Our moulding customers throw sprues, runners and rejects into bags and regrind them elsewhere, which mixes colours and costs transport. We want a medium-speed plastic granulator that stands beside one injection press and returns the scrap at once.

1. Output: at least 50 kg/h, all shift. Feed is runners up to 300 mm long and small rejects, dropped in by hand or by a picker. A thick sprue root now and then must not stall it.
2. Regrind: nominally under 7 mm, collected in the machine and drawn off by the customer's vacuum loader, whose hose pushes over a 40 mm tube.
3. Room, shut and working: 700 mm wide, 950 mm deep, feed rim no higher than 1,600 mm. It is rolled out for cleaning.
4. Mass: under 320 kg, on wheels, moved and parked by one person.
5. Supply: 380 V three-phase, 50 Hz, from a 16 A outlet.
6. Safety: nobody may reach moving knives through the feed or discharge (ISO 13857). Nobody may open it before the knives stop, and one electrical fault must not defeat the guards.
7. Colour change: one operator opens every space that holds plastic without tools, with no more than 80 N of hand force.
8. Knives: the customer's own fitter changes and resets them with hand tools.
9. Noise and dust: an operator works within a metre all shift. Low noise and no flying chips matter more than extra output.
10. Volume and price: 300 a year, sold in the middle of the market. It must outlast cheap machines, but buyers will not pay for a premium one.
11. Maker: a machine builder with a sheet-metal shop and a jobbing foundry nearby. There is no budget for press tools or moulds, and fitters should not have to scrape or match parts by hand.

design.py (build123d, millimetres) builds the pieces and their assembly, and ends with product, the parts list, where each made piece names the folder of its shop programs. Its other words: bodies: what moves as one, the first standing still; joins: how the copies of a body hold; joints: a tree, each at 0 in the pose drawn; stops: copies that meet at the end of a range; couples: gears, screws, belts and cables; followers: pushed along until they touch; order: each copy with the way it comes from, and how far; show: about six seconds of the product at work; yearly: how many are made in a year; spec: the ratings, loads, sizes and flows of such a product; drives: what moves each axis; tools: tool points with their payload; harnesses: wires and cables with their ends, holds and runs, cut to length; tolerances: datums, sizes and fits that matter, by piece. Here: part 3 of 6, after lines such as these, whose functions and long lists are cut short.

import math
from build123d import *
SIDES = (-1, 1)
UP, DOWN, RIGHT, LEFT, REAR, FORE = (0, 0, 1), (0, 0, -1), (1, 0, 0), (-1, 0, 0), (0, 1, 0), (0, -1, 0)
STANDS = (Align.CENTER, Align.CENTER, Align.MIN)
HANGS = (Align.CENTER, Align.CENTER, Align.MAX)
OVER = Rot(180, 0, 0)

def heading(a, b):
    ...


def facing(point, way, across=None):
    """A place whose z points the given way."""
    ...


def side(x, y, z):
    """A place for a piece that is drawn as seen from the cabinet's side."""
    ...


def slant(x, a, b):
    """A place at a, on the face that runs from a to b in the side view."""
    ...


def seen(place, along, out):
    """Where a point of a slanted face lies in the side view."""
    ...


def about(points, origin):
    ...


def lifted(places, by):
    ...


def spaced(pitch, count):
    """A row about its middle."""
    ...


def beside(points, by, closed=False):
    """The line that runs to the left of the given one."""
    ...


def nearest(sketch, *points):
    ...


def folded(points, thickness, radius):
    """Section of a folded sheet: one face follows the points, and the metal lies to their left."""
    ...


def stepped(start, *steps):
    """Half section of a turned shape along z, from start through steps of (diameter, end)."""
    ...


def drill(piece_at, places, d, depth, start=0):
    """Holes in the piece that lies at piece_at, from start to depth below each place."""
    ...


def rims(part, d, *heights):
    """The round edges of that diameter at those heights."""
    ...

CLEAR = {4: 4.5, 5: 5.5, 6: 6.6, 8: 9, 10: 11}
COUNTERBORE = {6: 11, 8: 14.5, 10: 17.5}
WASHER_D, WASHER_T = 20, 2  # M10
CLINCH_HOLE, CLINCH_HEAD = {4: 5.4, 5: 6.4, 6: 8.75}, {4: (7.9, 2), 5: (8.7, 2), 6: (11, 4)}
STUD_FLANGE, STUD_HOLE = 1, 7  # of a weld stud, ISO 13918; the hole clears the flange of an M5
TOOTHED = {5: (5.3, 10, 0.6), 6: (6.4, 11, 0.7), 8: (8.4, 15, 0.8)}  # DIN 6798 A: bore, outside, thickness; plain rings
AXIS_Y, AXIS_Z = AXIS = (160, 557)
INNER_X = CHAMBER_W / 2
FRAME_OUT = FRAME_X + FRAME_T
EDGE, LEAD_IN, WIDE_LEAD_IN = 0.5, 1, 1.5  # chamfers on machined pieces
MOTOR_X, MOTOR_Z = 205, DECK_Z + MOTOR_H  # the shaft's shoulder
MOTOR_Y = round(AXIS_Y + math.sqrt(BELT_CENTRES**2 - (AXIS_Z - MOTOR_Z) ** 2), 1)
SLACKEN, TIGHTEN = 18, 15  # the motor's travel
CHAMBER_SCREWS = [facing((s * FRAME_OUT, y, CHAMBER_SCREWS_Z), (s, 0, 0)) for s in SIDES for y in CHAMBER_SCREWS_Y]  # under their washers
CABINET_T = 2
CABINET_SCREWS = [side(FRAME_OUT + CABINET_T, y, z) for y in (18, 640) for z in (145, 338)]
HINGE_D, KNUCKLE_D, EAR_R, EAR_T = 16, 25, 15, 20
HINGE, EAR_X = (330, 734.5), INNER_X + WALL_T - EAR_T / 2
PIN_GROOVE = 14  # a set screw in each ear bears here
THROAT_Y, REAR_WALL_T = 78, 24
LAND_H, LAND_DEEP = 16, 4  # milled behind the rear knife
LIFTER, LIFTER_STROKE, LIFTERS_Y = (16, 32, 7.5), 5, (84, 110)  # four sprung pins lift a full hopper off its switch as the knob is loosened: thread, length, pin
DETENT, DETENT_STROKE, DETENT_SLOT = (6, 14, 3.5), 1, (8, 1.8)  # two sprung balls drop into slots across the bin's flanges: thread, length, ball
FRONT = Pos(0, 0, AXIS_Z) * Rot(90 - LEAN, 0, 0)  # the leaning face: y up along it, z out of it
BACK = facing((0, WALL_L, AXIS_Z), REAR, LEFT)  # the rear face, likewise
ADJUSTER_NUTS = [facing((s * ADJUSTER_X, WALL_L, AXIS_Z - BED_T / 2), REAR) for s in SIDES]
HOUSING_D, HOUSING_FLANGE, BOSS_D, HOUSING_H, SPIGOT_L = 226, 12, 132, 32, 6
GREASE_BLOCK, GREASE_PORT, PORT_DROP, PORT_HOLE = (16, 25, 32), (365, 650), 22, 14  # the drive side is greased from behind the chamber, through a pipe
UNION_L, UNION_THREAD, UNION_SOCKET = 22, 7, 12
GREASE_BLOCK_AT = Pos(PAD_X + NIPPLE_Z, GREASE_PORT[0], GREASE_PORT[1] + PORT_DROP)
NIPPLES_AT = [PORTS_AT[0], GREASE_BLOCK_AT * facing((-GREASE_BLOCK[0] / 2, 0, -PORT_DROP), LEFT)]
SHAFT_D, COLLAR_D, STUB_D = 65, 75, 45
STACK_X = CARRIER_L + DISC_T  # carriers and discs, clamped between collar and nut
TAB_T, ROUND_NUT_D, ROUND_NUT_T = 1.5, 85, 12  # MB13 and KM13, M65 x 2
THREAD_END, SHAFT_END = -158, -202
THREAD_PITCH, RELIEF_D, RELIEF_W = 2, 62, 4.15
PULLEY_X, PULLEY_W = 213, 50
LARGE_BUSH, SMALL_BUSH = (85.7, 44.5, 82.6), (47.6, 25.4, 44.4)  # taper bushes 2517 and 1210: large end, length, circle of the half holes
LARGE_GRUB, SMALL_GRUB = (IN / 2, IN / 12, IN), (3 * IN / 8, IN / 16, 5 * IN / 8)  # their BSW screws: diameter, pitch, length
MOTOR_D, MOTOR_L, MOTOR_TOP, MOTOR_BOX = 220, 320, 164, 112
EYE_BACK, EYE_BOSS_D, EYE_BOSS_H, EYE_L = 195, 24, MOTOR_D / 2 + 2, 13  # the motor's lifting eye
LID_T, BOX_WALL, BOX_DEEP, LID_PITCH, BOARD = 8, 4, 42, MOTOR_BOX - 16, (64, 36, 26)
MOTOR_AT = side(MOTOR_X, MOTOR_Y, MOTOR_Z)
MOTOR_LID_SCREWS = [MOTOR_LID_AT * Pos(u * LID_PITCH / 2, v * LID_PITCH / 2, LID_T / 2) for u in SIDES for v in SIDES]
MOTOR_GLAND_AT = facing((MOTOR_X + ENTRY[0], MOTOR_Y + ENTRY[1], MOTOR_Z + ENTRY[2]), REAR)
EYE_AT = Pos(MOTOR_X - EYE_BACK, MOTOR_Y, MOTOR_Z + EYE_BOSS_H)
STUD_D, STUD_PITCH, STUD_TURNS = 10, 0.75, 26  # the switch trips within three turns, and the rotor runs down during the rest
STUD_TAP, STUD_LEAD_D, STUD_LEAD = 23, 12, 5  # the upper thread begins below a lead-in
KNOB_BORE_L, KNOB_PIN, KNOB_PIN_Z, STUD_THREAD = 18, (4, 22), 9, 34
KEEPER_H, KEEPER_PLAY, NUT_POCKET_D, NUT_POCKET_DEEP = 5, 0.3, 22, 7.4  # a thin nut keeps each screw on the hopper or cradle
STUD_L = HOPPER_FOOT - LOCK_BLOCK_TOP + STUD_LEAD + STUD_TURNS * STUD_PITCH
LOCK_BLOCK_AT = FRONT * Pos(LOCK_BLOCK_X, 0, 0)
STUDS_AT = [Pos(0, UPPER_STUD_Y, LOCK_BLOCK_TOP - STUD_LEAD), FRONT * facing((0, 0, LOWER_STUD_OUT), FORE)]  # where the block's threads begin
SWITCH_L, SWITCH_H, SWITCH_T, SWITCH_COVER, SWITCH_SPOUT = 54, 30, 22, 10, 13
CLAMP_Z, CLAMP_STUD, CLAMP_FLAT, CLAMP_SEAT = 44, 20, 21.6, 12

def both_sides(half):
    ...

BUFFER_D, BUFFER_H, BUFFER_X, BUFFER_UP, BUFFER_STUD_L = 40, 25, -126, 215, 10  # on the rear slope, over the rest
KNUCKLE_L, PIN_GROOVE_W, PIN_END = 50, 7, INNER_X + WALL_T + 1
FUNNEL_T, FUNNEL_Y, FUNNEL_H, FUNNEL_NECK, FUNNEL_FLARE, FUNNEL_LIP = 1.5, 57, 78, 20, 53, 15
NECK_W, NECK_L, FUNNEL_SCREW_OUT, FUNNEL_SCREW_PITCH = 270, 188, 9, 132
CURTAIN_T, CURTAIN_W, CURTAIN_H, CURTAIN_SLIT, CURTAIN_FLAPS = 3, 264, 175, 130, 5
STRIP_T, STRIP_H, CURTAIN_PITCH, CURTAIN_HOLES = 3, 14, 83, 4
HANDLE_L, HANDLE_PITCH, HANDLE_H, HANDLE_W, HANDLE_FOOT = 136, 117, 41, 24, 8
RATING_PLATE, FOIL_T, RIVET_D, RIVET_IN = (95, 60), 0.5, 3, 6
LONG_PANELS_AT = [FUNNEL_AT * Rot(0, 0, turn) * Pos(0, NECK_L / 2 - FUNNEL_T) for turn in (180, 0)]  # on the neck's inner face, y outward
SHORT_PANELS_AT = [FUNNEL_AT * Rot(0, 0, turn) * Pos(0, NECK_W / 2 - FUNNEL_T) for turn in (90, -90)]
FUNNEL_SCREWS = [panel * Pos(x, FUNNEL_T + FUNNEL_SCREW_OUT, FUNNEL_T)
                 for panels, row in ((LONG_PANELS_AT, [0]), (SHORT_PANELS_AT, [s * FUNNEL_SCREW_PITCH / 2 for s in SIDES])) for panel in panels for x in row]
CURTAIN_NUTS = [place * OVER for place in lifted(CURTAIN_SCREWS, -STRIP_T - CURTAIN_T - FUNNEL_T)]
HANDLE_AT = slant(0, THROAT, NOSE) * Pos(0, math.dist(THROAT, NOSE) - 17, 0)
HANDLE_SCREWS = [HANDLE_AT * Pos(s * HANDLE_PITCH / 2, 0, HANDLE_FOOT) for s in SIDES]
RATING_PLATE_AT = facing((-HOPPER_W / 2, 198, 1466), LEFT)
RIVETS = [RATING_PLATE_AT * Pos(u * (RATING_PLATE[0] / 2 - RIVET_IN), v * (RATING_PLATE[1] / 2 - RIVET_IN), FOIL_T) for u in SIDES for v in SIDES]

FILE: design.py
def make_hinge_pin():
    near, far = EAR_X - PIN_GROOVE_W / 2, EAR_X + PIN_GROOVE_W / 2
    with BuildPart() as pin:
        revolve(stepped(-PIN_END, (HINGE_D, -far), (PIN_GROOVE, -near), (HINGE_D, near), (PIN_GROOVE, far), (HINGE_D, PIN_END)), Axis.Z)
        chamfer(rims(pin, HINGE_D, -PIN_END, PIN_END), LEAD_IN)
    return pin.part


def funnel_panel(at, wide):
    """Flare, neck and screw lip; the flare widens to meet its neighbours."""
    neck, brim = (0, FUNNEL_NECK), (FUNNEL_FLARE, FUNNEL_H)
    length = math.dist(neck, brim)
    with BuildPart() as panel:
        extrude(Plane.YZ * folded([brim, neck, (0, 0), (FUNNEL_T + FUNNEL_LIP, 0)], FUNNEL_T, FUNNEL_T), wide / 2, both=True)
        with BuildSketch(Plane(slant(0, neck, brim))):
            Polygon((wide / 2, 1), (wide / 2 + FUNNEL_FLARE - 0.6, length), (wide / 2, length), align=None)  # short enough for square-cut edges to clear
            mirror(about=Plane.YZ)
        extrude(amount=-FUNNEL_T)
        drill(at, FUNNEL_SCREWS, CLEAR[6], FUNNEL_T)
    return panel.part


def make_funnel_front():
    return funnel_panel(LONG_PANELS_AT[0], NECK_W)


def make_funnel_back():
    with BuildPart() as panel:
        add(funnel_panel(LONG_PANELS_AT[1], NECK_W))
        drill(LONG_PANELS_AT[1], CURTAIN_NUTS, CLEAR[5], FUNNEL_T)
    return panel.part


def make_funnel_side():
    return funnel_panel(SHORT_PANELS_AT[0], NECK_L - 2 * FUNNEL_T)


def make_curtain():
    with BuildPart() as curtain:
        with BuildSketch():
            with Locations((0, STRIP_H / 2)):
                Rectangle(CURTAIN_W, CURTAIN_H, align=(Align.CENTER, Align.MAX))
            with GridLocations(CURTAIN_PITCH, 0, CURTAIN_HOLES, 1):
                Circle(CLEAR[5] / 2, mode=Mode.SUBTRACT)
            with Locations((0, STRIP_H / 2 - CURTAIN_H)):
                with GridLocations(CURTAIN_W / CURTAIN_FLAPS, 0, CURTAIN_FLAPS - 1, 1):
                    SlotOverall(2 * CURTAIN_SLIT, CURTAIN_T, rotation=90, mode=Mode.SUBTRACT)
        extrude(amount=CURTAIN_T)
    return curtain.part


def make_curtain_strip():
    with BuildPart() as strip:
        with BuildSketch():
            RectangleRounded(CURTAIN_W, STRIP_H, 2)
            with GridLocations(CURTAIN_PITCH, 0, CURTAIN_HOLES, 1):
                Circle(CLEAR[5] / 2, mode=Mode.SUBTRACT)
        extrude(amount=STRIP_T)
    return strip.part


def make_rating_plate():
    with BuildPart() as plate:
        with BuildSketch():
            RectangleRounded(*RATING_PLATE, 2)
        extrude(amount=FOIL_T)
        drill(RATING_PLATE_AT, RIVETS, RIVET_D + 0.3, FOIL_T)
    return plate.part


def make_handle():
    with BuildPart() as handle:
        with BuildSketch(Plane.XZ) as bow:
            Polygon(*both_sides([(HANDLE_L / 2, 0), (HANDLE_L / 2, 14), (HANDLE_L / 2 - 22, HANDLE_H)]), align=None)
            Polygon(*both_sides([(HANDLE_L / 2 - 22, 0), (HANDLE_L / 2 - 34, HANDLE_H - 12)]), align=None, mode=Mode.SUBTRACT)
            fillet(bow.vertices().filter_by_position(Axis.Y, 1, HANDLE_H + 1), 6)
        extrude(amount=HANDLE_W / 2, both=True)
        fillet([e for e in handle.edges() if abs(e.center().Y) > HANDLE_W / 2 - 0.1 and e.center().Z > 1], 3)
        drill(HANDLE_AT, HANDLE_SCREWS, CLEAR[6], HANDLE_FOOT)
        drill(HANDLE_AT, HANDLE_SCREWS, COUNTERBORE[6], 0, -HANDLE_H)
    return handle.part


# ---------------------------------------------------------------- cabinet

CABINET_W, CABINET_FRONT, CABINET_REAR, CABINET_FOOT = 144, -27, 684, 122
BROW, RIDGE, TAIL = (CABINET_FRONT, 696), (72, 872), (CABINET_REAR, 738)
CABINET_BEND, BORDER, PANEL_INSET = 4, 30, 10
SHELF_Z = 358
FACE_X = FRAME_OUT + CABINET_W
CABINET_MID_X, CABINET_MID_Y = FRAME_OUT + CABINET_W / 2, (CABINET_FRONT + CABINET_REAR) / 2
INSIDE_X, INSIDE_W, INSIDE_L = FRAME_OUT + CABINET_T, CABINET_W - 2 * CABINET_T, CABINET_REAR - CABINET_FRONT - 2 * CABINET_T
DOOR_T, DOOR_DEEP, DOOR_GAP, DOOR_FOOT, DOOR_TOP = 1.5, 12, 3.5, 152, 357
DOOR_L, DOOR_MID_Z = CABINET_REAR - CABINET_FRONT - 2 * PANEL_INSET, (DOOR_FOOT + DOOR_TOP) / 2
PANEL_FOOT = DOOR_TOP + 2
LOCK_PITCH, LOCK_Z, LOCK_D, LOCK_FLATS = 320, 323, 19, 16
LOCK_GRIP, CAM_REACH, CAM_W, CAM_T, CAM_SQUARE = DOOR_DEEP + CABINET_T, 32, 16, 3, 6
BARREL_D, BARREL_L, BARREL_PIN, BARREL_IN = 8, 20, 4, 24  # hinges inside the door's lower corners
DOORWAY_H, DOORWAY_Z = 178, 258
GASKET_W, GASKET_H, GASKET_WALL, GASKET_LAND, GASKET_R = 8, 13, 1.5, 3, 12  # a hollow D section round the doorway
STAY_R, STAY_W, STAY_T, STAY_RIB = 56, 18, 5, 180  # two quadrants stop the door when it lies level
CATCH_W, CATCH_R, HOOK_LAP, HOOK_W = 18, 96, 8, 8  # how far the braces reach into the doorway's upper corners, and the stays' hooks behind them
BRACE_T, BRACE_BACK, BRACE_SNIPE, DOORWAY_R = 4, 2.5, 8, 5  # each brace stands clear of the face, and takes its hook's pull into shelf and band
DOORWAY_L = CABINET_REAR - CABINET_FRONT - 2 * BORDER
DOOR_AXIS_OUT, DOOR_AXIS_Z = DOOR_DEEP - DOOR_T - BARREL_D / 2, DOOR_FOOT + DOOR_T + BARREL_D / 2
MOTOR_HOLE = MOTOR_D - 12
GUARD_PLATE, GUARD_SCREW_RISE = (284, 252), 118
GLAND_D, GLAND_L, SUPPLY_CABLE_D, MOTOR_CABLE_D = 20, 27, 9.6, 8  # M20 x 1.5
BUTTON_HOLE, ISOLATOR_PITCH = 22.3, 48  # IEC 60947-5-1
LEGEND_PLATE, STOP_RING_D = (120, 166), 54

CORNER = (CABINET_FRONT, CABINET_FOOT)
OUTLINE = [(CABINET_REAR, CABINET_FOOT), TAIL, RIDGE, BROW, CORNER]
CABINET_WALL_AT = side(FRAME_OUT, *CORNER)
BAND_AT = side(CABINET_MID_X, *CORNER)
CABINET_FACE_AT = side(FACE_X - CABINET_T, *CORNER)
SHELF_AT = Pos(CABINET_MID_X, CABINET_MID_Y, SHELF_Z)
PANEL_CORNERS = beside([(CABINET_REAR, PANEL_FOOT - PANEL_INSET), TAIL, RIDGE, BROW, (CABINET_FRONT, PANEL_FOOT - PANEL_INSET)], PANEL_INSET, closed=True)
PANEL_AT = side(FACE_X, *PANEL_CORNERS[-1])
SCREW_LINE = beside(PANEL_CORNERS, 10, closed=True)
PANEL_SCREWS = [side(FACE_X + CABINET_T, *p) for p in [*SCREW_LINE, *[[(u + v) / 2 for u, v in zip(SCREW_LINE[k], SCREW_LINE[k + 1])] for k in (-1, 1)]]]
DOOR_AT = side(FACE_X + DOOR_DEEP, CABINET_MID_Y, DOOR_MID_Z)
LOCKS_AT = [facing((FACE_X + DOOR_DEEP, CABINET_MID_Y + s * LOCK_PITCH / 2, LOCK_Z), RIGHT, UP) for s in SIDES]
GASKET_AT = facing((FACE_X + DOOR_DEEP - DOOR_T, CABINET_MID_Y, DOORWAY_Z), LEFT)
BARRELS_AT = [facing((FACE_X + DOOR_AXIS_OUT, CABINET_MID_Y + s * (DOOR_L / 2 - BARREL_IN), DOOR_AXIS_Z), (0, -s, 0), LEFT) for s in SIDES]
STAYS_AT = [facing((FACE_X + DOOR_AXIS_OUT, CABINET_MID_Y + s * (DOORWAY_L - CATCH_W) / 2, DOOR_AXIS_Z), FORE) for s in SIDES]
BRACES_AT = [facing((FACE_X - BRACE_BACK - BRACE_T / 2, y - s * CABINET_T, SHELF_Z), (s, 0, 0), (0, -s, 0)) for s, y in zip(SIDES, (CABINET_FRONT, CABINET_REAR))]
GUARD_PLATE_AT = side(INSIDE_X, MOTOR_Y, MOTOR_Z)
GUARD_SCREWS = [GUARD_PLATE_AT * Pos(s * 45, GUARD_SCREW_RISE, CABINET_T) for s in SIDES]
CLINCH_NUTS = [place * OVER for place in lifted(PANEL_SCREWS + GUARD_SCREWS, -2 * CABINET_T)]
LEGEND_AT = slant(CABINET_MID_X, BROW, RIDGE) * Pos(0, math.dist(BROW, RIDGE) / 2, 0)
STOP_RING_AT = LEGEND_AT * Pos(0, 31, FOIL_T)
EMERGENCY_AT = STOP_RING_AT * Pos(0, 0, FOIL_T)
BUTTONS_AT = [LEGEND_AT * Pos(s * 25, -14, FOIL_T) for s in SIDES]  # start, stop
BUTTON_NUTS = lifted([STOP_RING_AT, *BUTTONS_AT], -FOIL_T - CABINET_T)
ISOLATOR_AT = slant(CABINET_MID_X, RIDGE, TAIL) * Pos(0, 70, 0)
ISOLATOR_PLATE_T = 4
ISOLATOR_SCREWS = [ISOLATOR_AT * Pos(u * ISOLATOR_PITCH / 2, v * ISOLATOR_PITCH / 2, ISOLATOR_PLATE_T) for u in SIDES for v in SIDES]
GLANDS_AT = [facing((200, CABINET_REAR, 200), REAR), facing((FRAME_OUT, 652, 660), LEFT)]  # supply, outside the sweep of the door's stay; motor cable
LEAD_GLAND_D, LEAD_GLAND_L, LEAD_D, LOOM_D = 12, 20, 5.7, 10  # M12 x 1.5
CONDUIT_D, CONDUIT_BORE = 18, 13  # round the isolator's wires
LOOM_GROMMET, MOTOR_GROMMET = (25, 18, 30), (12, 8, 16)  # hole, bore, flange
TIE_MOUNT_H, EYE_OUT, EYE_T, CLIP_W, CLIP_STUD_L = 4.5, 18, 2, 14, 10  # each clip and saddle has an eye that is nutted on a weld stud
WIRE_GUARD_X, WIRE_GUARD_Y, WIRE_GUARD_Z, WIRE_GUARD_LIP = 205, 76, (385, 690), 24  # it parts the control wires from the flywheel
LEAD_GLANDS_AT = [facing((FRAME_OUT, *seen(FRONT, along, out)), LEFT) for along, out in ((38, 22), (108, 16))]
LOOM_GROMMET_AT, CONDUIT_GLAND_AT, MOTOR_GROMMET_AT = [Pos(x, y, SHELF_Z + CABINET_T) for x, y in ((194, 48), (195, 664), (245, 664))]
LEAD_TIE = FRONT * Pos(INNER_X - 6, 71, 0) * Rot(0, 0, 90)  # x along the wires
EARTH_TIE = facing((INSIDE_X, 650, 250), RIGHT)  # holds the spare loop of the supply's earth core flat on the wall
CONTROL_TIES = [facing((INSIDE_X, y, z), RIGHT, DOWN) for y, z in ((48, 675), (18, 520), (48, 425))]
MOTOR_TIES = [facing((MOTOR_GROMMET_AT.position.X, CABINET_REAR - CABINET_T, z), FORE, DOWN) for z in (570, 430)]
CONDUIT_CLIPS = [*[side(INSIDE_X, y, z) * Rot(0, 0, heading(RIDGE, TAIL) + 180) for y, z in ((330, 767), (460, 739), (590, 710))],
                 *[facing((CONDUIT_GLAND_AT.position.X, CABINET_REAR - CABINET_T, z), FORE, DOWN) for z in (600, 470)]]
TIES_AT = {"Tie mount": [LEAD_TIE, EARTH_TIE], "Tie saddle": CONTROL_TIES + MOTOR_TIES}
WIRE_GUARD_AT = Pos(WIRE_GUARD_X, CABINET_FRONT + CABINET_T, WIRE_GUARD_Z[0])
WIRE_GUARD_STUDS = [facing((WIRE_GUARD_X + WIRE_GUARD_LIP - 9, CABINET_FRONT + CABINET_T, z - s * 30), REAR) for s, z in zip(SIDES, WIRE_GUARD_Z)]
CLIP_STUDS = [*[place * Pos(0, EYE_OUT, 0) for place in TIES_AT["Tie saddle"] + CONDUIT_CLIPS], *WIRE_GUARD_STUDS]


def cabinet_outline():
    with BuildSketch() as outline:
        Polygon(*about(OUTLINE, CORNER), align=None)
        fillet(nearest(outline, *about([TAIL, RIDGE, BROW], CORNER)), CABINET_BEND + CABINET_T)
    return outline.sketch


def make_cabinet_wall():
    at = CABINET_WALL_AT
    with BuildPart() as wall:
        with BuildSketch():
            add(cabinet_outline())
            with Locations(*about([AXIS], CORNER)):
                Circle(HOUSING_D / 2 + 3, mode=Mode.SUBTRACT)
            with Locations(*about([(MOTOR_Y + (TIGHTEN - SLACKEN) / 2, MOTOR_Z)], CORNER)):
                SlotCenterToCenter(SLACKEN + TIGHTEN, MOTOR_HOLE, mode=Mode.SUBTRACT)
        extrude(amount=CABINET_T)
        drill(at, CABINET_SCREWS, CLEAR[8], CABINET_T)
        drill(at, CHAMBER_SCREWS, WASHER_D + 6, 0, -CABINET_T)
        drill(at, GUARD_SCREWS, CLINCH_HOLE[5], 2 * CABINET_T)
        drill(at, GLANDS_AT[1:], GLAND_D + 0.2, CABINET_T)
        drill(at, LEAD_GLANDS_AT, LEAD_GLAND_D + 0.2, CABINET_T)
        drill(at, NIPPLES_AT[1:], PORT_HOLE, 0, -CABINET_T)
    return wall.part


def make_cabinet_band():
    """Rear, roof, control face and front, folded from one strip."""
    with BuildPart() as band:
        extrude(folded(about(OUTLINE, CORNER), CABINET_T, CABINET_BEND), INSIDE_W / 2, both=True)
        drill(BAND_AT, [EMERGENCY_AT, *BUTTONS_AT], BUTTON_HOLE, 2 * CABINET_T)
        drill(BAND_AT, [ISOLATOR_AT], 12, 2 * CABINET_T, -CABINET_T)
        drill(BAND_AT, ISOLATOR_SCREWS, CLEAR[4], ISOLATOR_PLATE_T + 2 * CABINET_T)
        drill(BAND_AT, GLANDS_AT[:1], GLAND_D + 0.2, CABINET_T)
    return band.part


def make_cabinet_face():
    with BuildPart() as face:
        extrude(cabinet_outline(), CABINET_T)
        with BuildSketch() as openings:
            Polygon(*about(beside(PANEL_CORNERS, BORDER - PANEL_INSET, closed=True), CORNER), align=None)
            with Locations(*about([(CABINET_MID_Y, DOORWAY_Z)], CORNER)):
                Rectangle(DOORWAY_L, DOORWAY_H)
            fillet(openings.vertices(), DOORWAY_R)
        extrude(amount=CABINET_T, mode=Mode.SUBTRACT)
        drill(CABINET_FACE_AT, PANEL_SCREWS, CLINCH_HOLE[5], 2 * CABINET_T)
    return face.part


def make_cabinet_floor():
    with BuildPart() as floor:
        Box(INSIDE_W, INSIDE_L, CABINET_T, align=STANDS)
    return floor.part


def make_cabinet_shelf():
    with BuildPart() as shelf:
        Box(INSIDE_W, INSIDE_L, CABINET_T, align=STANDS)
        drill(SHELF_AT, [LOOM_GROMMET_AT], LOOM_GROMMET[0], CABINET_T)
        drill(SHELF_AT, [CONDUIT_GLAND_AT], GLAND_D + 0.2, CABINET_T)
        drill(SHELF_AT, [MOTOR_GROMMET_AT], MOTOR_GROMMET[0], CABINET_T)
    return shelf.part


def make_belt_panel():
    with BuildPart() as panel:
        with BuildSketch() as outline:
            Polygon(*about(PANEL_CORNERS, PANEL_CORNERS[-1]), align=None)
            fillet(outline.vertices(), 3)
        extrude(amount=CABINET_T)
        drill(PANEL_AT, PANEL_SCREWS, 6, CABINET_T)
    return panel.part


def make_electrical_door():
    """A shallow pan with open corners; its flanges stop short of the hinges."""
    u, v, deep, corner = DOOR_L / 2, (DOOR_TOP - DOOR_FOOT) / 2, DOOR_DEEP - DOOR_GAP, 2 * DOOR_T

    def flange(edge):
        return folded([(edge, -deep), (edge, 0), (edge - 2 * corner, 0)], DOOR_T, DOOR_T)

    with BuildPart() as door:
        Box(2 * (u - corner), 2 * (v - corner), DOOR_T, align=HANGS)
        extrude(Plane.XZ.offset(corner - v) * flange(u), 2 * (v - corner) - BARREL_D + DOOR_T, dir=FORE)
        mirror(about=Plane.YZ)
        extrude(Plane.YZ * flange(v), u - corner, both=True)
        extrude(Plane.YZ.rotated((0, 0, 180)) * flange(v), u - BARREL_IN - 1, both=True)
        for lock in LOCKS_AT:
            extrude(DOOR_AT.inverse() * lock * double_d(0.2), -DOOR_T, mode=Mode.SUBTRACT)
    return door.part


def make_door_gasket():
    """One length, butted at the bottom."""
    u, v = DOORWAY_L / 2 + GASKET_LAND, DOORWAY_H / 2 + GASKET_LAND
    with BuildPart() as gasket:
        with BuildLine() as line:
            FilletPolyline(*both_sides([(u, -v), (u, v), (0.1, v)]), radius=GASKET_R)
        with BuildSketch(Plane(line.wire() @ 0 + (0, 0, GASKET_H / 2), REAR, RIGHT)) as section:
            Rectangle(GASKET_W, GASKET_H)
            fillet(section.vertices().group_by(Axis.Y)[-1], GASKET_W / 2 - 0.5)
            SlotOverall(GASKET_H - 2 * GASKET_WALL, GASKET_W - 2 * GASKET_WALL, rotation=90, mode=Mode.SUBTRACT)
        sweep(path=line.wire())
    return gasket.part


def make_door_stay():
    """A quadrant about the hinge, with a rib that is welded up the door."""
    skin, catch = BARREL_D / 2, -DOOR_AXIS_OUT - BRACE_BACK - BRACE_T
    rib, outer, tip = 1 - DOOR_AXIS_OUT, STAY_R + STAY_W, CATCH_R + HOOK_LAP
    with BuildPart() as stay:
        with BuildSketch() as outline:
            Circle(outer)
            Circle(STAY_R, mode=Mode.SUBTRACT)
            with Locations((skin, catch - HOOK_W)):
                Rectangle(2 * outer, 2 * outer, align=(Align.MAX, Align.MIN), mode=Mode.INTERSECT)
            with Locations((-STAY_R, catch)):
                Rectangle(tip - STAY_R, HOOK_W, align=Align.MAX)
            Polygon((skin, STAY_W), (skin, STAY_RIB), (rib, STAY_RIB - STAY_W), (rib, 2 * STAY_W), align=None)
            fillet(nearest(outline, (rib, STAY_R), (rib, outer), (-outer, catch), (-STAY_R, catch - HOOK_W), (-tip, catch - HOOK_W)), STAY_T)
        extrude(amount=STAY_T / 2, both=True)
    return stay.part


def make_catch_brace():
    with BuildPart() as brace:
        with BuildSketch() as outline:
            Rectangle(BORDER + CATCH_W - CABINET_T, SHELF_Z - DOOR_AXIS_Z - CATCH_R, align=Align.MIN)
            fillet(outline.vertices().sort_by_distance((0, 0, 0))[-1], DOORWAY_R)
            chamfer(nearest(outline, (0, 0)), BRACE_SNIPE)
        extrude(amount=BRACE_T / 2, both=True)
    return brace.part


def make_motor_guard_plate():
    """Closes the slot round the motor's end shield, wherever the motor is set."""
    with BuildPart() as plate:
        with BuildSketch():
            with Locations((0, 4)):
                RectangleRounded(*GUARD_PLATE, 50)
            Circle(MOTOR_HOLE / 2 - 1, mode=Mode.SUBTRACT)
            with Locations(*[(screw.position.Y - MOTOR_Y + (SLACKEN - TIGHTEN) / 2, GUARD_SCREW_RISE) for screw in GUARD_SCREWS]):
                SlotCenterToCenter(SLACKEN + TIGHTEN, CLEAR[5], mode=Mode.SUBTRACT)
        extrude(amount=CABINET_T)
    return plate.part


def make_wire_guard():
    deep = WIRE_GUARD_Y - CABINET_FRONT - CABINET_T
    with BuildPart() as guard:
        section = [(WIRE_GUARD_LIP, CABINET_T), (CABINET_T, CABINET_T), (CABINET_T, deep), (INSIDE_X + 1 - WIRE_GUARD_X, deep)]
        extrude(folded(section, CABINET_T, CABINET_T), WIRE_GUARD_Z[1] - WIRE_GUARD_Z[0], dir=UP)
        drill(WIRE_GUARD_AT, WIRE_GUARD_STUDS, STUD_HOLE, 0, -CABINET_T)
    return guard.part


def make_legend_plate():
    with BuildPart() as plate:
        with BuildSketch():
            RectangleRounded(*LEGEND_PLATE, 2)
        extrude(amount=FOIL_T)
        drill(LEGEND_AT, [EMERGENCY_AT, *BUTTONS_AT], BUTTON_HOLE, CABINET_T, -FOIL_T)
    return plate.part


# Door hardware, glands and controls, bought


def double_d(play):
    with BuildSketch() as section:
        Circle((LOCK_D + play) / 2)
        Rectangle(2 * LOCK_D, LOCK_FLATS + play, mode=Mode.INTERSECT)
    return section.sketch


def make_lock_barrel():
    with BuildPart() as barrel:
        Cylinder(12, 5, align=STANDS)
        fillet(rims(barrel, 24, 5), 3)
        extrude(double_d(0), -DOOR_DEEP - CABINET_T + 0.2)
        Hole(6.6)
    return barrel.part


def make_lock_plug():
    with BuildPart() as plug:
        revolve(stepped(-LOCK_GRIP, (13, 5)), Axis.Z)
        with Locations((0, 0, -LOCK_GRIP)):
            Box(CAM_SQUARE, CAM_SQUARE, CAM_T - 0.2, align=HANGS)
            Hole(2, 6)
        with Locations((0, 0, 5)):
            Box(8, 2, 16, mode=Mode.SUBTRACT)  # keyway
    return plug.part


def make_lock_cam():
    with BuildPart() as cam:
        with BuildSketch():
            with Locations((CAM_REACH, 0)):
                RectangleRounded(CAM_REACH + CAM_W / 2, CAM_W, 6, align=(Align.MAX, Align.CENTER))
        extrude(amount=-CAM_T)
        top = cam.faces().sort_by(Axis.Z)[-1]
        chamfer(top.edges(), 5, 2, reference=top)  # the ramp draws the door onto its gasket
        Cylinder(7, CAM_T, align=HANGS)
        Box(CAM_SQUARE, CAM_SQUARE, CAM_T, align=HANGS, mode=Mode.SUBTRACT)
    return cam.part


def make_panel_nut(bore, flats, high):
    with BuildPart() as nut:
        with BuildSketch():
            RegularPolygon(flats / 2, 6, major_radius=False)
            Circle(bore / 2, mode=Mode.SUBTRACT)
        extrude(amount=-high)
    return nut.part


def make_door_hinge_fixed_half():
    with BuildPart() as half:
        Cylinder((BARREL_D - 1) / 2, BARREL_L, align=HANGS)
        Box(DOOR_AXIS_OUT, BARREL_D - 1, BARREL_L, align=(Align.MIN, Align.CENTER, Align.MAX))  # its foot is welded to the cabinet
        Hole(BARREL_PIN / 2)
    return half.part


def make_door_hinge_moving_half():
    with BuildPart() as half:
        revolve(stepped(0.2, (BARREL_D, BARREL_L)), Axis.Z)
        Hole(BARREL_PIN / 2 + 0.05)
    return half.part


def make_door_hinge_pin():
    with BuildPart() as pin:
        revolve(stepped(-BARREL_L - 2, (BARREL_D - 1, -BARREL_L), (BARREL_PIN, BARREL_L)), Axis.Z)
    return pin.part


def make_cable_gland(d, length, cable):
    flats = 1.25 * d
    with BuildPart() as gland:
        revolve(stepped(-8, (d, 0), (flats - 1, length)), Axis.Z)
        fillet(rims(gland, flats - 1, length), d / 4)
        with BuildSketch(Plane.XY, Plane.XY.offset(length / 3)):
            RegularPolygon(flats / 2, 6, major_radius=False)
        extrude(amount=length / 4)
        revolve(stepped(-8, (0.65 * d, length - 12), (cable, length)), Axis.Z, mode=Mode.SUBTRACT)
    return gland.part


def make_grommet(hole, bore, flange):
    with BuildPart() as grommet:
        revolve(stepped(-CABINET_T - 2, (flange, -CABINET_T), (hole, 0), (flange, 2)), Axis.Z)
        Hole(bore / 2)
        fillet(rims(grommet, flange, -CABINET_T - 2, -CABINET_T, 0, 2), 0.8)
        fillet(rims(grommet, bore, -CABINET_T - 2, 2), 0.4)
    return grommet.part


def make_tie_mount():
    with BuildPart() as mount:
        with BuildSketch():
            RectangleRounded(20, 20, 2)
        extrude(amount=1.5)
        Box(9, 9, TIE_MOUNT_H, align=STANDS)
        with Locations((0, 0, 1.5)):
            Box(9, 5, 1.8, align=STANDS, mode=Mode.SUBTRACT)
            Box(5, 9, 1.8, align=STANDS, mode=Mode.SUBTRACT)
    return mount.part


def clip_eye():
    with BuildSketch() as eye:
        Rectangle(CLIP_W, EYE_OUT, align=(Align.CENTER, Align.MIN))
        with Locations((0, EYE_OUT)):
            Circle(CLIP_W / 2)
            Circle(STUD_HOLE / 2, mode=Mode.SUBTRACT)
    return eye.sketch


def make_tie_saddle():
    with BuildPart() as saddle:
        extrude(clip_eye(), EYE_T)
        Box(CLIP_W, CLIP_W, TIE_MOUNT_H, align=STANDS)
        with Locations((0, 0, EYE_T)):
            Box(5, CLIP_W, 1.3, align=STANDS, mode=Mode.SUBTRACT)
    return saddle.part


def make_conduit_clip():
    """Band and lining in one"""
    with BuildPart() as clip:
        extrude(clip_eye(), EYE_T)
        with Locations(side(0, 0, CONDUIT_D / 2 + EYE_T)):
            Cylinder(CONDUIT_D / 2 + EYE_T - 0.2, CLIP_W)
            Hole(CONDUIT_D / 2)
    return clip.part


BEZEL_D, BEZEL_H, BUTTON_THREAD, BUTTON_TRAVEL, EMERGENCY_TRAVEL = 29.5, 10, 22, 4, 5
BLOCK_FROM, BLOCK_TO, BLOCK_L, BLOCK_W = -14, -47, 38, 10  # contact blocks behind the panel

def make_button_barrel(bore):
    with BuildPart() as barrel:
        revolve(stepped(BLOCK_FROM, (BUTTON_THREAD, 0), (BEZEL_D, BEZEL_H)), Axis.Z)
        chamfer(rims(barrel, BEZEL_D, BEZEL_H), 1.5)
        with Locations((0, 0, BEZEL_H)):
            Hole(bore / 2 + 0.15, BEZEL_H - 1)
    return barrel.part


def make_push_button():
    with BuildPart() as button:
        revolve(stepped(1 + BUTTON_TRAVEL, (24, BEZEL_H + 2)), Axis.Z)
        fillet(rims(button, 24, BEZEL_H + 2), 1)
    return button.part


def make_mushroom_head():
    with BuildPart() as head:
        revolve(stepped(1 + EMERGENCY_TRAVEL, (18, 16), (40, 27)), Axis.Z)
        fillet(rims(head, 40, 27), 4)
    return head.part


def block_terminals(contacts):
    return [(x, s * (BLOCK_L / 2 - 6), BLOCK_TO) for x in spaced(BLOCK_W, contacts) for s in SIDES]


def make_contact_block(contacts=1):
    with BuildPart() as block:
        with Locations((0, 0, BLOCK_FROM)):
            Box(BEZEL_D, BEZEL_D, 6, align=HANGS)
            Box(contacts * BLOCK_W, BLOCK_L, BLOCK_FROM - BLOCK_TO, align=HANGS)
        with Locations(*block_terminals(contacts)):
            Hole(3.3, 3)  # terminal screws
    return block.part


ISOLATOR_W, ISOLATOR_RING_D, ISOLATOR_RING_H, ISOLATOR_BODY, ISOLATOR_DEEP = 64, 58, 21, 58, 50
SHROUD_L, SHROUD_H, SHROUD_T, SHROUD_LAP, SHROUD_NECK = 106, 46, 2, 8, 16  # over the isolator's terminals
SHROUD_AT = ISOLATOR_AT * Pos(0, 0, SHROUD_LAP - CABINET_T - ISOLATOR_DEEP)
SHROUD_ENTRY = facing((-15, SHROUD_L - ISOLATOR_BODY / 2 - SHROUD_T, -28), REAR)  # on the shroud


def make_isolator_plate():
    with BuildPart() as plate:
        with BuildSketch():
            RectangleRounded(ISOLATOR_W, ISOLATOR_W, 5)
            with GridLocations(ISOLATOR_PITCH, ISOLATOR_PITCH, 2, 2):
                Circle(CLEAR[4] / 2, mode=Mode.SUBTRACT)
        extrude(amount=ISOLATOR_PLATE_T)
        Cylinder(ISOLATOR_RING_D / 2, ISOLATOR_RING_H, align=STANDS)
        revolve(stepped(0, (8.2, ISOLATOR_PLATE_T), (ISOLATOR_RING_D - 6, ISOLATOR_RING_H)), Axis.Z, mode=Mode.SUBTRACT)
        with Locations(*[Rot(0, 0, turn) * side(ISOLATOR_RING_D / 2, 0, 13) for turn in (-35, 85, 205)]):
            Hole(4, 5)  # for padlocks
    return plate.part


def make_isolator_knob():
    top = ISOLATOR_RING_H + 6
    with BuildPart() as knob:
        revolve(stepped(-12, (8, ISOLATOR_PLATE_T + 0.2), (ISOLATOR_RING_D - 6.4, ISOLATOR_RING_H + 0.2), (ISOLATOR_RING_D + 1, top)), Axis.Z)
        fillet(rims(knob, ISOLATOR_RING_D + 1, top), 2)
        with BuildSketch(Plane.XY.offset(top)):
            RectangleRounded(13, 46, 4)
        extrude(amount=8)
    return knob.part


def make_isolator_body():
    with BuildPart() as body:
        with BuildSketch():
            RectangleRounded(ISOLATOR_BODY, ISOLATOR_BODY, 3)
        extrude(amount=-ISOLATOR_DEEP)
        Hole(4.1, 11)
        with GridLocations(ISOLATOR_PITCH, ISOLATOR_PITCH, 2, 2):
            Hole(2, 12)
    return body.part


def make_isolator_shroud():
    """It is pushed over the body's back, and grips the conduit in its neck."""
    with BuildPart() as shroud:
        with Locations((0, (SHROUD_L - ISOLATOR_BODY) / 2 - SHROUD_T, -SHROUD_H / 2)):
            Box(ISOLATOR_BODY + 2 * SHROUD_T, SHROUD_L, SHROUD_H)
            Box(ISOLATOR_BODY, SHROUD_L - 2 * SHROUD_T, SHROUD_H - 2 * SHROUD_T, mode=Mode.SUBTRACT)
        with BuildSketch():
            RectangleRounded(ISOLATOR_BODY, ISOLATOR_BODY, 3)
        extrude(amount=-SHROUD_T, mode=Mode.SUBTRACT)
        with Locations(SHROUD_ENTRY):
            Cylinder(CONDUIT_D / 2 + SHROUD_T, SHROUD_NECK, align=STANDS)
            Hole(CONDUIT_D / 2, SHROUD_NECK)
    return shroud.part


# ---------------------------------------------------------------- switchgear

BOSS_L, PLATE_BOSS_D = 12, 14
MOUNTING_PLATE, MOUNTING_Y = (470, 176), 345
DIN_L, DIN_W, DIN_H, DIN_FOOT, DIN_T = 460, 35, 7.5, 27, 1  # EN 60715
RAIL_PLAY, RAIL_LIP, RAIL_HEEL, STOP_SCREW_L = 0.1, 1.5, 5.5, 25  # the devices' feet; each end stop's screw bears on the rail and draws its lips tight
DUCT_L, DUCT_W, DUCT_H, DUCT_WALL, DUCT_RISE = 470, 25, 40, 1.5, 75
# Along the rail, across it, height of the front, depth, depth of the shoulders
BREAKER, CONTACTOR, OVERLOAD = (53.4, 85, 45, 68, 44), (45, 85, 51, 86, 60), (45, 80, 45, 84, 50)
TRANSFORMER, FUSE, TERMINAL, END_STOP = (72, 85, 45, 60, 44), (17.5, 80, 45, 60, 40), (6.2, 48, 33, 42, 31.5), (8, 45, 30, 32, 24)
RELAY = (22.5, 100, 80, 115, 95)
RAIL_ROW = [END_STOP, *[TERMINAL] * 8, RELAY, FUSE, TRANSFORMER, FUSE, FUSE, OVERLOAD, CONTACTOR, CONTACTOR, BREAKER, *[TERMINAL] * 3, END_STOP]  # from the front
ROW_L = sum(device[0] for device in RAIL_ROW)

MOUNTING_AT = side(INSIDE_X + BOSS_L, MOUNTING_Y, DOORWAY_Z)
DIN_AT = MOUNTING_AT * Pos(0, 0, CABINET_T)
MOUNTING_SCREWS = [DIN_AT * Pos(u * (MOUNTING_PLATE[0] / 2 - 12), v * 45) for u in SIDES for v in SIDES]
DIN_SCREWS = [DIN_AT * Pos(s * (DIN_L / 2 - 12), 0, DIN_T) for s in SIDES]
DUCTS_AT = [DIN_AT * Rot(0, 0, turn) * Pos(0, DUCT_RISE) for turn in (180, 0)]
DUCT_SCREWS = [duct * Pos(s * (DUCT_L / 2 - 40), 0, DUCT_WALL) for duct in DUCTS_AT for s in SIDES]
RAIL_SCREWS = DIN_SCREWS + DUCT_SCREWS
RAIL_NUTS = [place * OVER for place in lifted(DIN_SCREWS, -DIN_T - CABINET_T) + lifted(DUCT_SCREWS, -DUCT_WALL - CABINET_T)]
EARTH_STUDS_AT = [*[side(INSIDE_X, y, z) for y, z in ((605, 222), (605, 270), (70, 225), (40, 200))], facing((FACE_X + DOOR_DEEP - DOOR_T, 50, 230), LEFT)]  # supply, motor, control, the door's bond
EARTH_FLANGE, TOOTHED_T, LUG_T, EARTH_WASHER_T = 1, TOOTHED[6][2], 0.8, 1.6  # in this order under each nut
LUGS_AT = lifted(EARTH_STUDS_AT, EARTH_FLANGE + TOOTHED_T)


def on_rail(kind):
    """Where the devices of one kind sit in the row."""
    return [DIN_AT * Pos(sum(d[0] for d in RAIL_ROW[:k]) + (device[0] - ROW_L) / 2, 0, DIN_H) for k, device in enumerate(RAIL_ROW) if device is kind]


END_STOPS_AT, STOP_SCREWS = [lifted(on_rail(END_STOP), rise) for rise in (RAIL_PLAY, STOP_SCREW_L + DIN_T - DIN_H)]


def make_mounting_plate():
    with BuildPart() as plate:
        with BuildSketch():
            RectangleRounded(*MOUNTING_PLATE, 4)
        extrude(amount=CABINET_T)
        drill(MOUNTING_AT, MOUNTING_SCREWS, 7.5, CABINET_T)
        drill(MOUNTING_AT, RAIL_NUTS, CLINCH_HOLE[4], CABINET_T)
    return plate.part


def make_plate_boss():
    with BuildPart() as boss:
        Cylinder(PLATE_BOSS_D / 2, BOSS_L, align=STANDS)
        Hole(3)
        chamfer(rims(boss, PLATE_BOSS_D, BOSS_L), EDGE)
    return boss.part


def make_din_rail():
    foot, edge = DIN_FOOT / 2, DIN_W / 2
    with BuildPart() as rail:
        with BuildSketch(Plane.YZ):
            Polygon(*both_sides([(foot, 0), (foot, DIN_H - DIN_T), (edge, DIN_H - DIN_T), (edge, DIN_H), (foot - DIN_T, DIN_H), (foot - DIN_T, DIN_T)]), align=None)
        extrude(amount=DIN_L / 2, both=True)
        drill(DIN_AT, DIN_SCREWS, CLEAR[4], DIN_T)
    return rail.part


def make_rail_device(kind, poles=0):
    """z = 0 on the rail's face."""
    wide, high, nose, deep, shoulder = kind
    groove, lip, under = DIN_W / 2 + RAIL_PLAY, DIN_W / 2 - RAIL_LIP, -DIN_T - RAIL_PLAY
    with BuildPart() as case:
        with BuildSketch(Plane.YZ):
            Polygon(*both_sides([(groove, 0), (groove, under), (lip, under), (lip, -RAIL_HEEL), (high / 2, -RAIL_HEEL), (high / 2, shoulder), (nose / 2, shoulder), (nose / 2, deep)]), align=None)
        extrude(amount=wide / 2, both=True)
        if poles:
            with Locations((0, 0, shoulder)):
                with GridLocations(wide / poles, (high + nose) / 2, poles, 2):
                    Hole(min(3.5, wide / 3), 4)  # terminal screws
    return case.part


def make_end_stop():
    with BuildPart() as stop:
        add(make_rail_device(END_STOP))
        Hole(2)  # M4
    return stop.part


def make_circuit_breaker():
    with BuildPart() as breaker:
        add(make_rail_device(BREAKER, 3))
        with Locations(Pos(0, 0, BREAKER[3] - 4) * Rot(-30, 0, 0)):
            Box(BREAKER[0] - 6, 5, 14, align=STANDS)  # toggle, on
    return breaker.part


def make_overload_relay():
    with BuildPart() as relay:
        add(make_rail_device(OVERLOAD, 4))
        with Locations((-OVERLOAD[0] / 5, 0, OVERLOAD[3])):
            Cylinder(8, 4)  # current dial
            Box(10, 1.2, 2, align=STANDS, mode=Mode.SUBTRACT)
        with Locations(*[(OVERLOAD[0] / 4, s * 9, OVERLOAD[3]) for s in SIDES]):
            Cylinder(4, 8)  # test and reset
    return relay.part


def make_wire_duct():
    with BuildPart() as duct:
        Box(DUCT_L, DUCT_W, DUCT_H, align=STANDS)
        with Locations((0, 0, DUCT_WALL)):
            Box(DUCT_L, DUCT_W - 2 * DUCT_WALL, DUCT_H, align=STANDS, mode=Mode.SUBTRACT)
        with Locations((0, 0, 6)):
            with GridLocations(20, 0, DUCT_L // 20, 1):
                Box(8, DUCT_W, DUCT_H, align=STANDS, mode=Mode.SUBTRACT)
        with Locations((0, -DUCT_W / 2, 6)):  # its fingers are snapped out along the devices
            Box(ROW_L + 20, DUCT_W, DUCT_H, align=STANDS, mode=Mode.SUBTRACT)
        drill(DUCTS_AT[1], DUCT_SCREWS, CLEAR[4], DUCT_WALL)
    return duct.part


def make_duct_lid():
    """It snaps over beads on the duct's fingers"""
    with BuildPart() as lid:
        with BuildSketch(Plane.YZ):
            Polygon(*both_sides([(DUCT_W / 2, 0), (DUCT_W / 2, -4), (DUCT_W / 2 + 1, -4), (DUCT_W / 2 + 1, DUCT_WALL)]), align=None)
        extrude(amount=DUCT_L / 2, both=True)
    return lid.part


def make_earth_stud():
    with BuildPart() as stud:
        revolve(stepped(0, (14, EARTH_FLANGE), (6, 20)), Axis.Z)
    return stud.part


# ---------------------------------------------------------------- the product

BLUE, WHITE, BLACK, GREY, RED, YELLOW = "#17347a paint", "#e4e4dc paint", "black plastic", "light grey plastic", "#d5262b plastic", "#f0b81e plastic"
STEEL, ZINC, BLACKENED, BRIGHT, RUBBER = "steel", "zinc steel", "blackened steel", "stainless steel", "black rubber"
S235, DC01, C45, D2, STAINLESS = "mild steel S235", "steel DC01", "steel C45", "tool steel D2", "stainless steel 304"
IRON, DUCTILE = "cast iron", "ductile iron GJS-600"
MOTOR = "three-phase foot motor IEC 112M B3, 4 kW, 1440 rpm, 380 V 8.5 A, 380 long"
BEARING = "spherical roller bearing 22210, 50 x 90 x 23, 104 kN"
FIXED_CASTOR, SWIVEL_CASTOR = "fixed castor 75, polyurethane tread on an iron wheel, 160 kg", "swivel castor 75 with brake, polyurethane tread on an iron wheel, 160 kg"
INTERLOCK = "limit switch with sealed panel plunger, 2 NO, 250 V 10 A"
EMERGENCY = "mushroom emergency stop button 22 mm, head 40, latching, 2 NC, 240 V 3 A"
START, STOP = "industrial push button 22 mm, green, momentary, 1 NO, 240 V 3 A", "industrial push button 22 mm, red, momentary, 1 NC, 240 V 3 A"
ISOLATOR = "rotary isolator switch 3-pole 25 A 690 V, padlockable, with terminal shroud"
CAM_LOCK, DOOR_HINGE = "cam lock 19 x 14, cam 32, keyed alike", "concealed weld-on hinge 8 x 40 with a drive-in pin"
SPRING_PLUNGER, BALL_PLUNGER = "nose-driven spring plunger M16 x 32, stroke 5, 45 to 98 N, with thread lock", "nose-driven ball plunger M6 x 14, stroke 1, 7 to 14 N, with thread lock"


def made(material, finish, *names, **more):
    return {name: {"folder": name.lower().replace(" ", "_"), "material": material, "finish": finish, **more} for name in names}


def standard(what, finish, *names, **more):
    return {name: {"bought": what, "finish": finish, **more} for name in names}


def bought(what, material, finish, grams, **more):
    return {"bought": what, "material": material, "finish": finish, "grams": grams, **more}


def thread(male, d, pitch, start, end, place=Pos()):
    return {"male": male, "d": d, "pitch": pitch, "from": spot(place, 0, 0, start), "to": spot(place, 0, 0, end)}


def half_threads(bush, grub):
    return [thread(False, grub[0], round(grub[1], 3), PULLEY_W, PULLEY_W - bush[1], Pos(s * bush[2] / 2, 0)) for s in SIDES]


def spot(place, *shift):
    return [round(v, 4) for v in (place * Pos(*shift)).position]


def way(place, *local):
    """A direction of the place, its z if none is given."""
    return [round(v, 7) + 0 for v in (place * Pos(*(local or UP))).position - place.position]


def each(name, count=2):
    return [f"{name}-{k + 1}" for k in range(count)]


def one(*names, number=1):
    return [f"{name}-{number}" for name in names]


def joined(kind, copy, *others):
    return [[other, copy, kind] for other in others]


def paired(kind, name, other, count=2):
    return [[a, b, kind] for a, b in zip(each(name, count), each(other, count))]


def joint(name, kind, on, place, **more):
    return {"name": name, "type": kind, "on": on, "moves": name, "at": spot(place), "axis": way(place), **more}


def put(copies, toward, travel):
    return {"put": [copies] if isinstance(copies, str) else copies, "from": list(toward), "travel": travel}


def fit(name, places, travel, only=None, then=()):
    """Steps that bring the copies at these places in along their own z, after the moves of then."""
    steps = {}
    for number, place in enumerate(places, 1):
        if not only or number in only:
            steps.setdefault(tuple(way(place, 0, 0, travel)), []).append(f"{name}-{number}")
    return [{"put": copies, "path": [move, *then]} for move, copies in steps.items()]


def group(name, first, *steps):
    return {"group": name, "steps": [{"put": [first] if isinstance(first, str) else first}, *steps]}


PIECES = {
    **made(S235, BLUE, "Left frame side", "Right frame side", "Deck", "Rear plate", "Bin rail", "Rest foot", "Rest post", "Rest strap"),
    **made(S235, ZINC, "Tension bar", "Clamp bar", "Curtain strip"),
    **made(IRON, BLUE, "Left side wall", "Right side wall", "Front block", "Bearing housing"),
    **made(IRON, BLUE, "Flywheel pulley", threads=half_threads(LARGE_BUSH, LARGE_GRUB)),
    **made(IRON, BLUE, "Rear block", threads=[thread(False, 8, 1.25, 0, LAND_DEEP - REAR_WALL_T, BACK.inverse() * nut) for nut in ADJUSTER_NUTS]),
    **made(S235, BLUE, "Blind cap", "Open cap", "Plate boss"),
    **made(S235, BLUE, "Grease block", threads=[thread(False, 8, 1, 0, -UNION_THREAD - 1, GREASE_BLOCK_AT.inverse() * port) for port in (GREASE_BLOCK_AT, NIPPLES_AT[1])]),
    **made("copper", "copper", "Grease pipe"),
    **made(S235, BLUE, "Lock block", threads=[thread(False, STUD_D, STUD_PITCH, 0, 2 * STUD_PITCH - STUD_TAP, LOCK_BLOCK_AT.inverse() * stud) for stud in STUDS_AT]),
    **made(D2, STEEL, "Fixed knife", "Rotor knife"),
    **made(C45, STEEL, "Rotor shaft", threads=[thread(True, SHAFT_D, THREAD_PITCH, -STACK_X, THREAD_END)]),
    **made(DUCTILE, STEEL, "Knife carrier"),
    **made(C45, STEEL, "End disc"),
    **made(IRON, BLACKENED, "Motor pulley", threads=half_threads(SMALL_BUSH, SMALL_GRUB)),
    **made(C45, ZINC, "Hinge pin", "Pivot bush"),
    **made(C45, ZINC, "Lock screw", threads=[thread(True, STUD_D, STUD_PITCH, STUD_THREAD - STUD_L, -STUD_L)]),
    **made(S235, BLUE, "Cradle cheek", "Cradle rib", "Cradle front", "Cradle back", "Cradle ledge", "Ledge pad", "Ledge ring", "Cradle gusset"),
    **made(STAINLESS, BRIGHT, "Screen", "Bin shell", "Bin front", "Bin back", "Tube collar", "Suction tube"),
    **made(S235, WHITE, "Hopper flange", "Hinge knuckle", "Roof frame", "Buffer pad"),
    **made(DC01, WHITE, "Left hopper side", "Right hopper side", "Hopper front", "Hopper back", "Hopper baffle", "Hopper apron", "Hopper roof", "Funnel front", "Funnel back", "Funnel side"),
    **made("rubber", RUBBER, "Curtain"),
    **made(DC01, BLUE, "Drip tray", "Rear cover", "Cabinet wall", "Cabinet band", "Cabinet face", "Cabinet floor", "Cabinet shelf", "Belt panel", "Electrical door", "Motor guard plate"),
    **made(S235, BLUE, "Door stay", "Catch brace"),
    **made("galvanised steel DX51D", "galvanised steel", "Mounting plate", "Wire guard", "Frame shim"),
    **made("aluminium 5052-H32", "#eef1f6 paint", "Legend plate"),
    **made("aluminium 5052-H32", "#6b6d70 paint", "Rating plate"),
    "Motor housing": bought(MOTOR, "aluminium", "black paint", 19430, threads=[thread(False, GLAND_D, 1.5, 0, -BOX_WALL, MOTOR_AT.inverse() * MOTOR_GLAND_AT),
                                                                             thread(False, 8, 1.25, 0, -EYE_L - 3, MOTOR_AT.inverse() * EYE_AT),
                                                                             *[thread(False, 5, 0.8, -LID_T / 2, -20, MOTOR_AT.inverse() * screw) for screw in MOTOR_LID_SCREWS]]),
    "Motor box lid": bought(MOTOR, "aluminium", "black paint", 280),
    "Motor cowl": bought(MOTOR, STEEL, "black paint", 870),
    "Motor shaft": bought(MOTOR, STEEL, STEEL, 8410),
    "Eye bolt": bought("eye bolt DIN580 M8, 140 kg, steel C15E, zinc-plated", STEEL, ZINC, 47, threads=[thread(True, 8, 1.25, 0, -EYE_L)]),
    "Flywheel taper bush": bought("taper bush 2517, bore 45", IRON, BLACKENED, 1130),
    "Motor taper bush": bought("taper bush 1210, bore 28", IRON, BLACKENED, 165),
    **{name: bought(f"socket set screw {size} BSW", STEEL, BLACKENED, grams, threads=[thread(True, d, round(pitch, 3), 0, -length)])
       for name, size, grams, (d, pitch, length) in (("Flywheel bush screw", "1/2 x 1", 22, LARGE_GRUB), ("Motor bush screw", "3/8 x 5/8", 8, SMALL_GRUB))},
    "Earth lock washer": bought("toothed lock washer DIN 6798 A 6.4", STEEL, ZINC, 0.3),
    "Cabinet lock washer": bought("toothed lock washer DIN 6798 A 8.4", STEEL, ZINC, 0.7),  # these bite through the paint, and bond frame and belt panel to the cabinet
    "Panel lock washer": bought("toothed lock washer DIN 6798 A 5.3", STEEL, BLACKENED, 0.25),
    "V belt": bought("V belt SPA 1432", "rubber", RUBBER, 160, flexible=True),
    "Bearing outer ring": bought(BEARING, STEEL, STEEL, 252),
    "Bearing inner ring": bought(BEARING, STEEL, STEEL, 378),
    "Shaft seal": bought("rotary shaft seal 60 x 80 x 8, type A, nbr", "rubber", RUBBER, 39),
    "Cap seal": bought("rotary shaft seal 50 x 80 x 8, type A, nbr", "rubber", RUBBER, 50),
    "Grease nipple": bought("grease nipple DIN 71412 A M8x1", STEEL, ZINC, 5, threads=[thread(True, 8, 1, 0, -5.5)]),
    "Pipe union": bought("straight cutting-ring union DIN 2353 LL, tube 6, M8x1", STEEL, ZINC, 17, threads=[thread(True, 8, 1, 0, -UNION_THREAD)]),
    "Knife washer": bought("hardened washer 10.5 x 20 x 2, 300 HV", STEEL, BLACKENED, 3.6),
    "Round nut": bought("round nut KM13 M65x2", STEEL, STEEL, 200, threads=[thread(False, SHAFT_D, THREAD_PITCH, 0, ROUND_NUT_T)]),
    "Tab washer": bought("tab washer MB13", STEEL, STEEL, 30),
    "Carrier key": bought("parallel key DIN 6885 A 18 x 11 x 110", STEEL, STEEL, 165),
    "Pulley key": bought("parallel key DIN 6885 A 14 x 9 x 40", STEEL, STEEL, 37),
    "Rotor circlip": bought("external circlip DIN 471 50 x 2", "spring steel", BLACKENED, 10, flexible=True),
    "Star knob": bought("six-lobed star knob 52 with steel bush, plain bore 10, cross hole 4", "PA6", BLACK, 42),
    "Knob pin": bought("spring pin ISO 8752 4 x 22", "spring steel", BLACKENED, 1.3),
    "Stud nut": bought("thin hexagon nut M10x0.75, 16 across flats, with thread lock", STEEL, ZINC, 5.5, threads=[thread(False, STUD_D, STUD_PITCH, 0, KEEPER_H)]),
    "Buffer": bought("rubber buffer 40 x 25, 55 Shore A, with M8 insert", "rubber NR", RUBBER, 48, threads=[thread(False, 8, 1.25, STUD_FLANGE + 0.2, BUFFER_STUD_L + 1)]),
    "Buffer stud": bought("weld stud ISO 13918 PT M8x10", STEEL, "copper", 4, threads=[thread(True, 8, 1.25, STUD_FLANGE, BUFFER_STUD_L)]),
    "Rivet": bought("blind rivet 3 x 6, dome, aluminium, grip 1.5 to 3.5", "aluminium", "aluminium", 0.2, set=True),
    "Lift plunger": bought(SPRING_PLUNGER, STEEL, BLACKENED, 31, threads=[thread(True, LIFTER[0], 2, 0, -LIFTER[1])]),
    "Lift pin": bought(SPRING_PLUNGER, STEEL, STEEL, 4.5),
    "Bin detent": bought(BALL_PLUNGER, STEEL, BLACKENED, 2.2, threads=[thread(True, DETENT[0], 1, 0, -DETENT[1])]),
    "Detent ball": bought(BALL_PLUNGER, STEEL, STEEL, 0.18),
    "Clamp knob": bought("six-lobed star knob 27 with M6x20 steel stud", "PA6", BLACK, 9, threads=[thread(True, 6, 1, 0, -CLAMP_STUD)]),
    "Handle": bought("bridge handle 117 centres, counterbored for M6", "PA6", BLACK, 70),
    "Fixed castor fork": bought(FIXED_CASTOR, STEEL, ZINC, 290),
    "Front wheel": bought(FIXED_CASTOR, IRON, "light grey paint", 450),
    "Front tyre": bought(FIXED_CASTOR, "cast polyurethane", "#a5202e plastic", 70),
    "Swivel castor plate": bought(SWIVEL_CASTOR, STEEL, ZINC, 190),
    "Swivel castor fork": bought(SWIVEL_CASTOR, STEEL, ZINC, 290),
    "Brake pedal": bought(SWIVEL_CASTOR, STEEL, ZINC, 40),
    "Rear wheel": bought(SWIVEL_CASTOR, IRON, "light grey paint", 450),
    "Rear tyre": bought(SWIVEL_CASTOR, "cast polyurethane", "#a5202e plastic", 70),
    "Interlock switch": bought(INTERLOCK, "zinc", "#b9b7ac paint", 65, threads=[thread(False, 4, 0.7, 0, -11, facing((0, -SWITCH_H, 0), FORE))]),
    "Switch cover": bought(INTERLOCK, "PA6", BLACK, 12),
    "Switch plunger": bought(INTERLOCK, "brass", "brass", 10),
    "Emergency stop barrel": bought(EMERGENCY, "PA6", BLACK, 14, threads=[thread(True, BUTTON_THREAD, 1, -1, BLOCK_FROM)]),
    "Emergency stop head": bought(EMERGENCY, "PA6", RED, 14),
    "Emergency stop contact": bought(EMERGENCY, "PA6", BLACK, 32),
